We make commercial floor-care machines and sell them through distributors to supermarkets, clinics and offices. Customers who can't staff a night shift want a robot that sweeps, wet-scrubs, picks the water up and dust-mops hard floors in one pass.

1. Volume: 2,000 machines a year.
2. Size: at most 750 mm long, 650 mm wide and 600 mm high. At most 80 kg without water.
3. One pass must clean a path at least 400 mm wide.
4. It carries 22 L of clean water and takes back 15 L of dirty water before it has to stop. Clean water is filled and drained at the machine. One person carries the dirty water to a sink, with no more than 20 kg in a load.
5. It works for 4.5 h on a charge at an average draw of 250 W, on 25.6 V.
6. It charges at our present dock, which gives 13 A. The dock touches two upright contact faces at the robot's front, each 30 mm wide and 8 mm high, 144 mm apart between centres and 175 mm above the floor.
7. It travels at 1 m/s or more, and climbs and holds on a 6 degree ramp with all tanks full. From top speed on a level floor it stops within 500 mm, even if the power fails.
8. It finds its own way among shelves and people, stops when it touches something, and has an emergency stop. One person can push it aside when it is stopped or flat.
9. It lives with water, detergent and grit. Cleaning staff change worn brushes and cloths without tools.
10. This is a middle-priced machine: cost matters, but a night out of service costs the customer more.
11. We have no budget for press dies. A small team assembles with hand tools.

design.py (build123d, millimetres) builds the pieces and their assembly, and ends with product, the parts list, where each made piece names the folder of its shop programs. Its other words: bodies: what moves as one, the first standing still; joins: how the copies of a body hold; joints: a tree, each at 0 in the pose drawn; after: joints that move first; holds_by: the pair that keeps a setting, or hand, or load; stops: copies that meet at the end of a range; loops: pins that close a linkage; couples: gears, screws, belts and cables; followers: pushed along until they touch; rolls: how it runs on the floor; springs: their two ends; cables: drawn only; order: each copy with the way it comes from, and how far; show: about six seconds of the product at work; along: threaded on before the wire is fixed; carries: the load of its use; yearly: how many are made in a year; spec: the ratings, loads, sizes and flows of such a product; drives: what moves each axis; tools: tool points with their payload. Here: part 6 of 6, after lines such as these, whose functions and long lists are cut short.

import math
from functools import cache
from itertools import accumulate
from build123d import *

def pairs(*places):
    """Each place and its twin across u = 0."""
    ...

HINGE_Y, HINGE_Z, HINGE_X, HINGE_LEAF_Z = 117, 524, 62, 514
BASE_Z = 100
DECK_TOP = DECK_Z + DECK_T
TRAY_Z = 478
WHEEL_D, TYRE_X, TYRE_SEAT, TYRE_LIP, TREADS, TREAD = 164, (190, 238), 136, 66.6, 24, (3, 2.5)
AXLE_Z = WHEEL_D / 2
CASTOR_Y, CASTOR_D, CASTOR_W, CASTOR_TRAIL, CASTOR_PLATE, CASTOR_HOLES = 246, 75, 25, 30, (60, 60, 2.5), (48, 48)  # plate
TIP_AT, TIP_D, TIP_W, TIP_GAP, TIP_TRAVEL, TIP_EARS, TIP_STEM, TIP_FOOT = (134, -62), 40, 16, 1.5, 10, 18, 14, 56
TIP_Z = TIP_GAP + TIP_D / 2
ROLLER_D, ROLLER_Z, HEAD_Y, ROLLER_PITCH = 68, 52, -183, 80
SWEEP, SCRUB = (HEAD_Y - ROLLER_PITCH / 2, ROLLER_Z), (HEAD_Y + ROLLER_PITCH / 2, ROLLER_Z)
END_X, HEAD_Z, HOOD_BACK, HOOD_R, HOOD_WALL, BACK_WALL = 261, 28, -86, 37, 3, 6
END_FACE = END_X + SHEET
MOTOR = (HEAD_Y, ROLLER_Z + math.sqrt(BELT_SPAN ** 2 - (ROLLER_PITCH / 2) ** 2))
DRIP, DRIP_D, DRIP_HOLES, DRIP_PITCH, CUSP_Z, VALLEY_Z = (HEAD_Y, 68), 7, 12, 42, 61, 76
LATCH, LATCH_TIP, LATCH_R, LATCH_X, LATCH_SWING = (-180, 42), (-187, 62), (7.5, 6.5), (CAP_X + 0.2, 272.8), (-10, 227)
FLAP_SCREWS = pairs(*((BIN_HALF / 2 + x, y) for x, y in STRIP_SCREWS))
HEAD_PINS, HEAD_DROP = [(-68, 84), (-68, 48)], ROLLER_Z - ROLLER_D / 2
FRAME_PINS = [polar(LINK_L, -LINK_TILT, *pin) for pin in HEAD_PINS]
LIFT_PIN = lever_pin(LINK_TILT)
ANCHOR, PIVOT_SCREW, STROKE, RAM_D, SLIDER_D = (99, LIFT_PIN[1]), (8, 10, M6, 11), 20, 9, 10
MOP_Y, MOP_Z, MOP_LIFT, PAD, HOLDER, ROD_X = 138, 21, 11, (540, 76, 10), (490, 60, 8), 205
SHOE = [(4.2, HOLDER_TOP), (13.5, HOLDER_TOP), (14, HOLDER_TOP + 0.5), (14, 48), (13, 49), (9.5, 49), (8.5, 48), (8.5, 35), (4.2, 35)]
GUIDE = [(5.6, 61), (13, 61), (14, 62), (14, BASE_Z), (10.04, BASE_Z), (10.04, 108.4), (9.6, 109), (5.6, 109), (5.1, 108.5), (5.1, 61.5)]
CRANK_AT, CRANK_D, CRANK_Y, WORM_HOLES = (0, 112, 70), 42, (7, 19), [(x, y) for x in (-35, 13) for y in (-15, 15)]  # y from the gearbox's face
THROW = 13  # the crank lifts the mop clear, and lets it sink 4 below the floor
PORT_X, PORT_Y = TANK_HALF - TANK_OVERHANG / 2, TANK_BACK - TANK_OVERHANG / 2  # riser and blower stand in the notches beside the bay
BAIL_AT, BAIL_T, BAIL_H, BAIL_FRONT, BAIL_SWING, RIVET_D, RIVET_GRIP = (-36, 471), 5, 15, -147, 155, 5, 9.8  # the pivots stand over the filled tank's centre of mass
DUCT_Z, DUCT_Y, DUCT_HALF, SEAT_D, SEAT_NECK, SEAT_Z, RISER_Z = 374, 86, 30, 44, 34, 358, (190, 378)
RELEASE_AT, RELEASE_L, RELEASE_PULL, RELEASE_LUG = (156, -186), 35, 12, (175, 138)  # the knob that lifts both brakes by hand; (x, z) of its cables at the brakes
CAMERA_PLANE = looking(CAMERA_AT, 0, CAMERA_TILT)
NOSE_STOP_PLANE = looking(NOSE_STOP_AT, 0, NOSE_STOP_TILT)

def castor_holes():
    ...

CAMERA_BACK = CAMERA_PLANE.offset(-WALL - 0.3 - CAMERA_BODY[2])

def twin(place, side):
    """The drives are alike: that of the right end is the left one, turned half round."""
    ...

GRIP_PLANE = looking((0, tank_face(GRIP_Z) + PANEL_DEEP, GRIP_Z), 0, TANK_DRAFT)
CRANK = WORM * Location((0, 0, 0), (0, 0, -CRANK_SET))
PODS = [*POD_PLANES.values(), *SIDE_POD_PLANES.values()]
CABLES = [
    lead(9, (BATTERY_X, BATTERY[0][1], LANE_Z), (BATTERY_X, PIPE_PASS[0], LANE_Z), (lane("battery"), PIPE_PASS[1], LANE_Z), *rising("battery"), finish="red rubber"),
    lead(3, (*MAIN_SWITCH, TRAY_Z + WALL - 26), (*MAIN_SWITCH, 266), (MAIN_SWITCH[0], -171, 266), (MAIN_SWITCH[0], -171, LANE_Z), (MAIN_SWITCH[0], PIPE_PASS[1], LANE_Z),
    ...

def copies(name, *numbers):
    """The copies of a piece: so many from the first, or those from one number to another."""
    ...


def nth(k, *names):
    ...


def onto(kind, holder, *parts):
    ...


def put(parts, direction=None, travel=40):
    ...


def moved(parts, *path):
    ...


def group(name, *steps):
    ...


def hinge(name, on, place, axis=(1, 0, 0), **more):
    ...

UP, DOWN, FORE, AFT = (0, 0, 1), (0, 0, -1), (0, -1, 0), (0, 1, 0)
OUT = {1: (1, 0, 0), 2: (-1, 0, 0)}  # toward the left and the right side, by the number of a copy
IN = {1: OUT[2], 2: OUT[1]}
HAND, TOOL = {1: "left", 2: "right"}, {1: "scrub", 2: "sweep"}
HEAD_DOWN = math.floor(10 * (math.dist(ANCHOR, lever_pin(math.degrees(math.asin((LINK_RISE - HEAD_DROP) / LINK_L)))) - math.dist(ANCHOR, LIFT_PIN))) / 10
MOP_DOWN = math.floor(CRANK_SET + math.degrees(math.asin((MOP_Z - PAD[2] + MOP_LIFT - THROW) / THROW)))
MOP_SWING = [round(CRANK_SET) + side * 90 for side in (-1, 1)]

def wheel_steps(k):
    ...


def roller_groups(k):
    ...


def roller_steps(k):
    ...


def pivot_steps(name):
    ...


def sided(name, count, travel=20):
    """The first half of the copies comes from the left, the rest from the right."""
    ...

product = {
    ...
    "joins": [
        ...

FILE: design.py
        ["Line laser-3", "Left panel-1", "glue"], ["Line laser-4", "Right panel-1", "glue"],
        *onto("magnet", "Sill-1", *copies("Tray magnet", 2)),
        ["Cap magnet-1", "Right end plate-1", "magnet"], ["Cap magnet-2", "Left end plate-1", "magnet"],
        *onto("rests", "Deck-1", "Clean tank-1", "Waste tank-1"),
        *onto("rests", "Waste tank-1", "Basket-1", "Tank cover-1"),
    ],

    "joints": [
        *(hinge(f"{HAND[k]} wheel", "frame", (OUT[k][0] * sum(TYRE_X) / 2, 0, AXLE_Z)) for k in (1, 2)),
        hinge("castor swivel", "frame", (CASTOR_Y, BASE_Z), UP),
        hinge("castor wheel", "castor swivel", (CASTOR_Y + CASTOR_TRAIL, CASTOR_D / 2)),
        *(joint for k, (x, y) in enumerate(pairs(TIP_AT), 1) for joint in (
            {"name": f"{HAND[k]} tip fork", "type": "slide", "on": "frame", "moves": f"{HAND[k]} tip fork", "at": [x, y, TIP_FOOT], "axis": list(UP), "range": [0, TIP_TRAVEL], "holds_by": "load"},
            hinge(f"{HAND[k]} tip wheel", f"{HAND[k]} tip fork", (x, y, TIP_Z)))),
        hinge("rocker", "frame", FRAME_PINS[0]),
        hinge("link", "frame", FRAME_PINS[1]),
        hinge("head", "rocker", HEAD_PINS[0]),
        hinge("actuator", "frame", ANCHOR),
        {"name": "head lift", "type": "slide", "on": "actuator", "moves": "head lift", "at": [0, *ANCHOR], "axis": list(FORE), "range": [0, STROKE]},
        {"name": "head float", "type": "slide", "on": "head lift", "moves": "head float", "at": [0, *LIFT_PIN], "axis": list(AFT), "range": [0, STROKE], "after": {"head lift": STROKE}, "holds_by": "load"},
        hinge("scrub roller", "head", SCRUB),
        hinge("sweep roller", "head", SWEEP),
        *(hinge(f"{TOOL[k]} motor", "head", (OUT[k][0] * END_X, *MOTOR)) for k in (1, 2)),
        *(hinge(f"{TOOL[k]} latch", "head", (IN[k][0] * END_FACE, *twin(LATCH, IN[k][0])), IN[k], range=list(LATCH_SWING), holds_by=nth(k, "Latch ring", "Latch")) for k in (1, 2)),
        hinge("mop lift", "frame", CRANK_AT, AFT, range=MOP_SWING),
        {"name": "mop", "type": "slide", "on": "frame", "moves": "mop", "at": [0, MOP_Y, BASE_Z], "axis": list(UP), "range": [MOP_LIFT - 2 * THROW - 1, MOP_LIFT + 1]},
        hinge("lid", "frame", (HINGE_Y, HINGE_Z), OUT[2], range=[0, 90], holds_by=["Hinge fixed leaf-1", "Hinge moving leaf-1"]),
        hinge("bail", "frame", BAIL_AT, OUT[2], range=[0, BAIL_SWING], after={"lid": 90}, holds_by="hand"),
        {"name": "brake release", "type": "slide", "on": "frame", "moves": "brake release", "at": [*RELEASE_AT, TRAY_Z], "axis": list(UP), "range": [0, RELEASE_PULL], "after": {"lid": 90},
         "holds_by": ["Brake release-1", "Release knob-1"]},
    ],
    "stops": [{"joint": "lid", "at": 0, "between": ["Lid-1", "Upper shell-1"]}, {"joint": "lid", "at": 90, "between": ["Hinge moving leaf-1", "Hinge fixed leaf-1"]},
              {"joint": "bail", "at": 0, "between": ["Bail-1", "Waste tank-1"]}, {"joint": "bail", "at": BAIL_SWING, "between": ["Bail-1", "Tank cover-1"]},
              *({"joint": "head float", "at": end, "between": ["Slider bush-1", "Actuator rod-1"]} for end in (0, STROKE)),
              *({"joint": f"{HAND[k]} tip fork", "at": end, "between": nth(k, "Tip fork", "Tip housing")} for k in (1, 2) for end in (0, TIP_TRAVEL)),
              *({"joint": "brake release", "at": end, "between": ["Release knob-1", "Brake release-1"]} for end in (0, RELEASE_PULL)),
              *({"joint": f"{TOOL[k]} latch", "at": end, "between": [f"Latch-{k}", f"Belt cover-{3 - k}"]} for k in (1, 2) for end in LATCH_SWING)],
    "loops": [{"between": ["link", "head"], "at": [0, *HEAD_PINS[1]], "axis": [1, 0, 0]},
              {"between": ["head float", "rocker"], "at": [0, *LIFT_PIN], "axis": [1, 0, 0]}],
    "couples": [{"follows": f"{TOOL[k]} motor", "drive": f"{TOOL[k]} roller", "between": nth(k, "Motor pulley", "Roller pulley"), "belt": f"Belt-{k}"} for k in (1, 2)],
    "followers": [{"joint": "mop", "between": ["Stirrup-1", "Crank pin-1"], "toward": -1}],
    "springs": [{"copy": f"Mop spring-{k}", "from": ["frame", [x, y, GUIDE[0][1]]], "to": ["mop", [x, y, SHOE[-1][1]]]} for k, (x, y) in enumerate(pairs((ROD_X, MOP_Y)), 1)],
    "cables": CABLES,
    "rolls": {"along": list(FORE), "wheels": [["left wheel", "Tyre-1"], ["right wheel", "Tyre-2"], ["castor wheel", "Castor wheel-1"]]},
    "drives": [
        *({"joint": f"{HAND[k]} wheel", "by": nth(k, "Stator", "Magnet ring"), "rated": 7, "peak": 15, "speed": 840, "brake": True} for k in (1, 2)),
        *({"joint": f"{TOOL[k]} roller", "by": nth(k, "Roller motor", "Motor shaft"), "rated": 1.1, "peak": 2.2, "speed": 3850} for k in (1, 2)),
        {"joint": "head lift", "by": ["Actuator case-1", "Actuator rod-1"], "rated": 400, "peak": 500, "speed": 6, "brake": True},
        {"joint": "mop lift", "by": ["Mop motor-1", "Mop motor shaft-1"], "rated": 3.5, "peak": 7, "speed": 60, "brake": True},
    ],
    "tools": [{"on": "Deck-1", "at": [0, 160, DECK_TOP], "payload_kg": 22}],
    "carries": [{"on": ["Clean tank-1"], "newtons": 216}, {"on": ["Waste tank-1"], "newtons": 147}],
    "order": [
        group("front", put("Bulkhead-1"), put("Lidar shelf-1", FORE), put("Camera bracket-1", FORE), put(copies("Spacer", 4), FORE)),
        put("Base plate-1"), put(copies("Side wall", 2), UP), put([*copies("Link lug", 2), "Motor lug-1"], DOWN), put("Anchor lug-1", UP), put("@front", FORE),
        put("Spacer-5", OUT[1]), put("Spacer-6", OUT[2]),
        put(copies("Standoff", 4), AFT, 20), put(copies("Mop guide", 2), DOWN, 70), put(copies("Guide ring", 2), UP, 10), put(copies("Grommet", 3), UP, 20), put("Wall grommet-1", OUT[2], 15),
        put("Home switch-1", FORE, 25), put("Home switch nut-1", AFT, 20),

        moved(nth(1, "Mop motor", "Mop motor shaft"), (0, -20, 0), (0, 0, -70)), put(copies("Mop motor screw", 4), AFT, 20), put("Crank-1", AFT, 20), put("Crank set screw-1", -Plane(CRANK).x_dir, 20),
        group("mop", put("Mop holder-1"), put("Mop pad-1", DOWN), put("Stirrup-1", UP), put(copies("Stirrup screw", 2), UP, 20)),
        put(copies("Mop spring", 2), DOWN), put(copies("Mop shoe", 2), DOWN), put("@mop", DOWN, 70), put(copies("Mop rod", 2), UP, 110), put("Crank pin-1", AFT, 30),
        put(nth(1, "Castor plate", "Castor fork", "Castor wheel"), DOWN, 100),
        *(moved(nth(k, name), (0, 0, -14), (math.copysign(20, x), 0, 0), (0, 0, -90)) for name in ("Castor washer", "Castor bolt") for k, (x, _) in enumerate(castor_holes(), 1)),
        *(put(nth(k, "Tip housing", "Tip fork", "Tip wheel"), DOWN, 100) for k in (1, 2)), put(copies("Tip screw", 4), DOWN, 100),

        group("rocker", put("Lift rocker-1"), put("Lift lever-1", UP), put(copies("Link bush", 1, 2), IN[1], 15), put(copies("Link bush", 5, 6), IN[2], 15)),
        group("link", put("Lift link-1"), put(copies("Link bush", 3, 4), IN[1], 15), put(copies("Link bush", 7, 8), IN[2], 15)),
        moved("@rocker", (0, -5, 0), (0, 0, -120)), put("@link", DOWN, 60), *pivot_steps("Frame pivot"),
        group("actuator", put(nth(1, "Actuator case", "Actuator rod")), put("Slider bush-1", OUT[1], 15)),
        put("@actuator", UP, 110), put(copies("Actuator pin", 2), OUT[1], 30), put(copies("Actuator pin nut", 2), OUT[2], 12),
        put(["Pump-1", "Valve-1"], UP, 120), moved("Drain valve-1", (0, 0, 20), (60, 0, 0)), put(copies("Pump screw", 6), UP, 50),

        put(nth(1, "Tank sensor", "Presence sensor"), FORE, 25), put(copies("Tank sensor nut", 2), AFT, 20),
        put("Battery-1", AFT, 220), put(copies("Battery screw", 2), DOWN, 25), put("Back bracket-1", AFT), put(copies("Back bracket screw", 2), DOWN, 15),
        put(nth(1, "Control board", "Computer", "Wheel drive"), FORE, 60), put([*copies("Board screw", 4), *copies("Unit screw", 4)], FORE, 20),
        put("Lidar-1", FORE, 70), put(copies("Lidar screw", 3), DOWN, 15),
        put("Camera-1", CAMERA_BACK.z_dir), put(copies("Camera screw", 2), -CAMERA_BACK.z_dir, 15),

        group("hood", put("Hood-1"), put(["Front blade-1", "Blade-1"], OUT[1], 540), put(copies("End seal", 2), DOWN), *sided("Channel plug", 2), put("Water nipple-1", UP), put("Yoke-1", AFT), put(copies("Yoke screw", 4), AFT)),
        *roller_groups(1), *roller_groups(2),
        group("head", put("Sill-1"), put("Left end plate-1", OUT[1]), put("Right end plate-1", OUT[2]), put("@hood", UP, 110), *sided("Hood screw", 6),
              put("Flap-1", DOWN), put(copies("Flap strip", 2), DOWN), put(copies("Flap screw", len(FLAP_SCREWS)), DOWN, 15),
              *roller_steps(1), *roller_steps(2), put("Bumper-1", FORE), put("Bumper screw-1", FORE)),
        put("@head", FORE, 260), *pivot_steps("Head pivot"), moved("Suction stub-1", (0, BACK_WALL + 1, 0), (0, 0, -80)), put(copies("Stub screw", 2), AFT, 12),
        *wheel_steps(1), *wheel_steps(2), put(copies("Clamp washer", 8), DOWN, 10), put(copies("Clamp screw", 8), DOWN, 50),

        group("liner", put("Slot liner-1"), put(copies("Speaker", 2), AFT)),
        put("Lidar niche-1", OUT[1], 280), put("@liner", FORE, 200), put(copies("Liner screw", 2), AFT),
        group("band", put("Lower band-1"), put(copies("Charging tab", 2), FORE), put(copies("Tab sleeve", 2), AFT, 20), put(copies("Tab screw", 2), AFT, 20)),
        put("@band", FORE, 220), put(copies("Band screw", 2), AFT, 20),
        group("upper shell", put("Upper shell-1"), put(copies("Sonar", 2), FORE, 60), put("Sonar-3", OUT[1], 50), put("Sonar-4", OUT[2], 50), put("Front lens-1", UP),
              put("Camera pane-1", CAMERA_PLANE.z_dir), put("Stop button-2", NOSE_STOP_PLANE.z_dir, 60), put("Panel nut-4", -NOSE_STOP_PLANE.z_dir)),
        put("@upper shell", FORE, 360), put(copies("Shell screw", 4), AFT, 95),
        group("skirt", put("Skirt-1"), put("Edge strip-1", FORE, 200), put("Floor sensor-1", FORE, 50), *(put(f"Line laser-{k}", PODS[k - 1].z_dir) for k in (1, 2)),
              put("Skirt carrier-1", AFT, 160), put(copies("Skirt screw", 4), AFT, 20)),
        put("@skirt", FORE, 260), *sided("Carrier screw", 4),

        group("muffler", put("Muffler-1"), put("Foam liner-1", UP, 130), put("Blower-1", UP, 70)),
        group("deck", put("Deck-1"), put([*copies("Duct bracket", 2), "Tank stop-1"], UP), put("Deck grommet-1", DOWN, 15), put("@muffler", FORE, 80), put(copies("Muffler screw", 2), DOWN, 20), put(copies("Duct seat", 2), UP), put(copies("Duct seal", 2), UP), put(["Riser-1", "Exhaust pipe-1"], DOWN, 180)),
        moved("@deck", (0, 0, 20), (0, 15, 0), (0, 0, 400)), put(copies("Deck screw", 4), UP, 15),  # after the front covers, whose screws are driven from where the ducts stand
        group("clean tank", put("Clean tank-1"), put(["Tank outlet-1", "Drain elbow-1"], DOWN), put("Level probe-1", UP, 250), put("Filler collar-1", UP)),
        put("@clean tank", UP, 310), *sided("Post", 2, 60), *sided("Post screw", 4),
        group("top tray", put("Top tray-1"), put("Front light strip-1", FORE, 100), put("Rear light strip-1", AFT, 100),
              put("Main switch-1", UP), put(["Brake release-1", "Release knob-1"], UP, 50), put(copies("Panel nut", 2, 3), DOWN)),
        put(copies("Tray pad", 2), UP), put("@top tray", UP), put([*copies("Tray front screw", 2), *copies("Tray side screw", 2)], UP, 25), put("Filler cap-1", UP, 25),
        group("rear shell", put("Rear shell-1"), put("Stop button-1", AFT, 60), put("Panel nut-1", FORE), put("Rear lens-1", UP)),
        put("@rear shell", AFT, 290), put(copies("Rear shell screw", 4), AFT),
        *(group(f"{HAND[k]} panel", put(f"{HAND[k].title()} panel-1"), put(f"Line laser-{k + 2}", PODS[k + 1].z_dir), put(f"Panel stud-{k}", IN[k], 15)) for k in (1, 2)),
        *sided("Stud sleeve", 2), *(put(f"@{HAND[k]} panel", OUT[k], 140) for k in (1, 2)), *sided("Panel screw", 4, 30),

        group("waste tank", put("Waste tank-1"), put("Grip gasket-1", GRIP_PLANE.z_dir), put("Tank grip-1", GRIP_PLANE.z_dir), put(copies("Grip screw", 4), GRIP_PLANE.z_dir, 15), put(copies("Grip nut", 4), -GRIP_PLANE.z_dir, 10),
              put("Bail-1", UP), *sided("Bail rivet", 2)),
        group("float", put("Float cage-1"), put("Float ball-1", UP, 80)),
        group("tank cover", put("Tank cover-1"), put("Air duct-1", UP), put("@float", DOWN), put("Air filter-1", DOWN, 80), put("Duct seal-3", DOWN), put("Tank gasket-1", DOWN, 110), put("Relief valve-1", UP, 15),
              put("Cover handle-1", UP), put(copies("Handle screw", 2), DOWN, 20)),
        put("@waste tank", UP, 360), put("Basket-1", UP, 120), put("@tank cover", UP, 120),
        group("lid", put("Lid-1"), *(put(nth(k, "Hinge fixed leaf", "Hinge moving leaf"), DOWN) for k in (1, 2)), put(copies("Lid screw", 8), DOWN, 25)),
        group("rear deck", put("Rear deck-1"), put("Screen-1", UP)),
        put("@lid", UP, 60), put(copies("Hinge screw", 8), UP), moved("@rear deck", (0, 0, 0.4), (0, 8, 0), (0, 0, 60)), put(copies("Rear deck screw", 4), UP),
        group("debris tray", put("Debris tray-1"), put(copies("Tray magnet", 2), DOWN, 15), put("Tray lid-1", UP)),
        put("@debris tray", FORE, 80),
    ],
    "show": [
        {"move": {"head lift": HEAD_DOWN, "head float": 0, "mop lift": MOP_DOWN}, "light": True, "seconds": 1.2},
        {"move": {"roll": 450, "scrub roller": 2160, "sweep roller": -2160}, "seconds": 2.4, "steady": True},
        {"move": {"head lift": 0, "head float": 0, "mop lift": MOP_SWING[0]}, "seconds": 1},
        {"move": {"lid": 90}, "seconds": 1},
        {"move": {"bail": 80}, "seconds": 0.6},
    ],
    "spec": {"size": [650, 580, 550], "grams": 70000, "volts": 25.6, "watts": 250, "run_hours": 4.5, "flows": [
        {"of": "water", "in": [0, HEAD_Y, VALLEY_Z + 11], "out": [DRIP_PITCH / 2, HEAD_Y, CUSP_Z + 1], "bore": 1.2},  # nipple to drip hole
        {"of": "air", "in": [PORT_X, PORT_Y, RISER_Z[0] + 5], "out": [-PORT_X, PORT_Y, RISER_Z[1] - 2], "bore": 10},  # riser, waste tank, float cage, duct, blower
    ]},
}
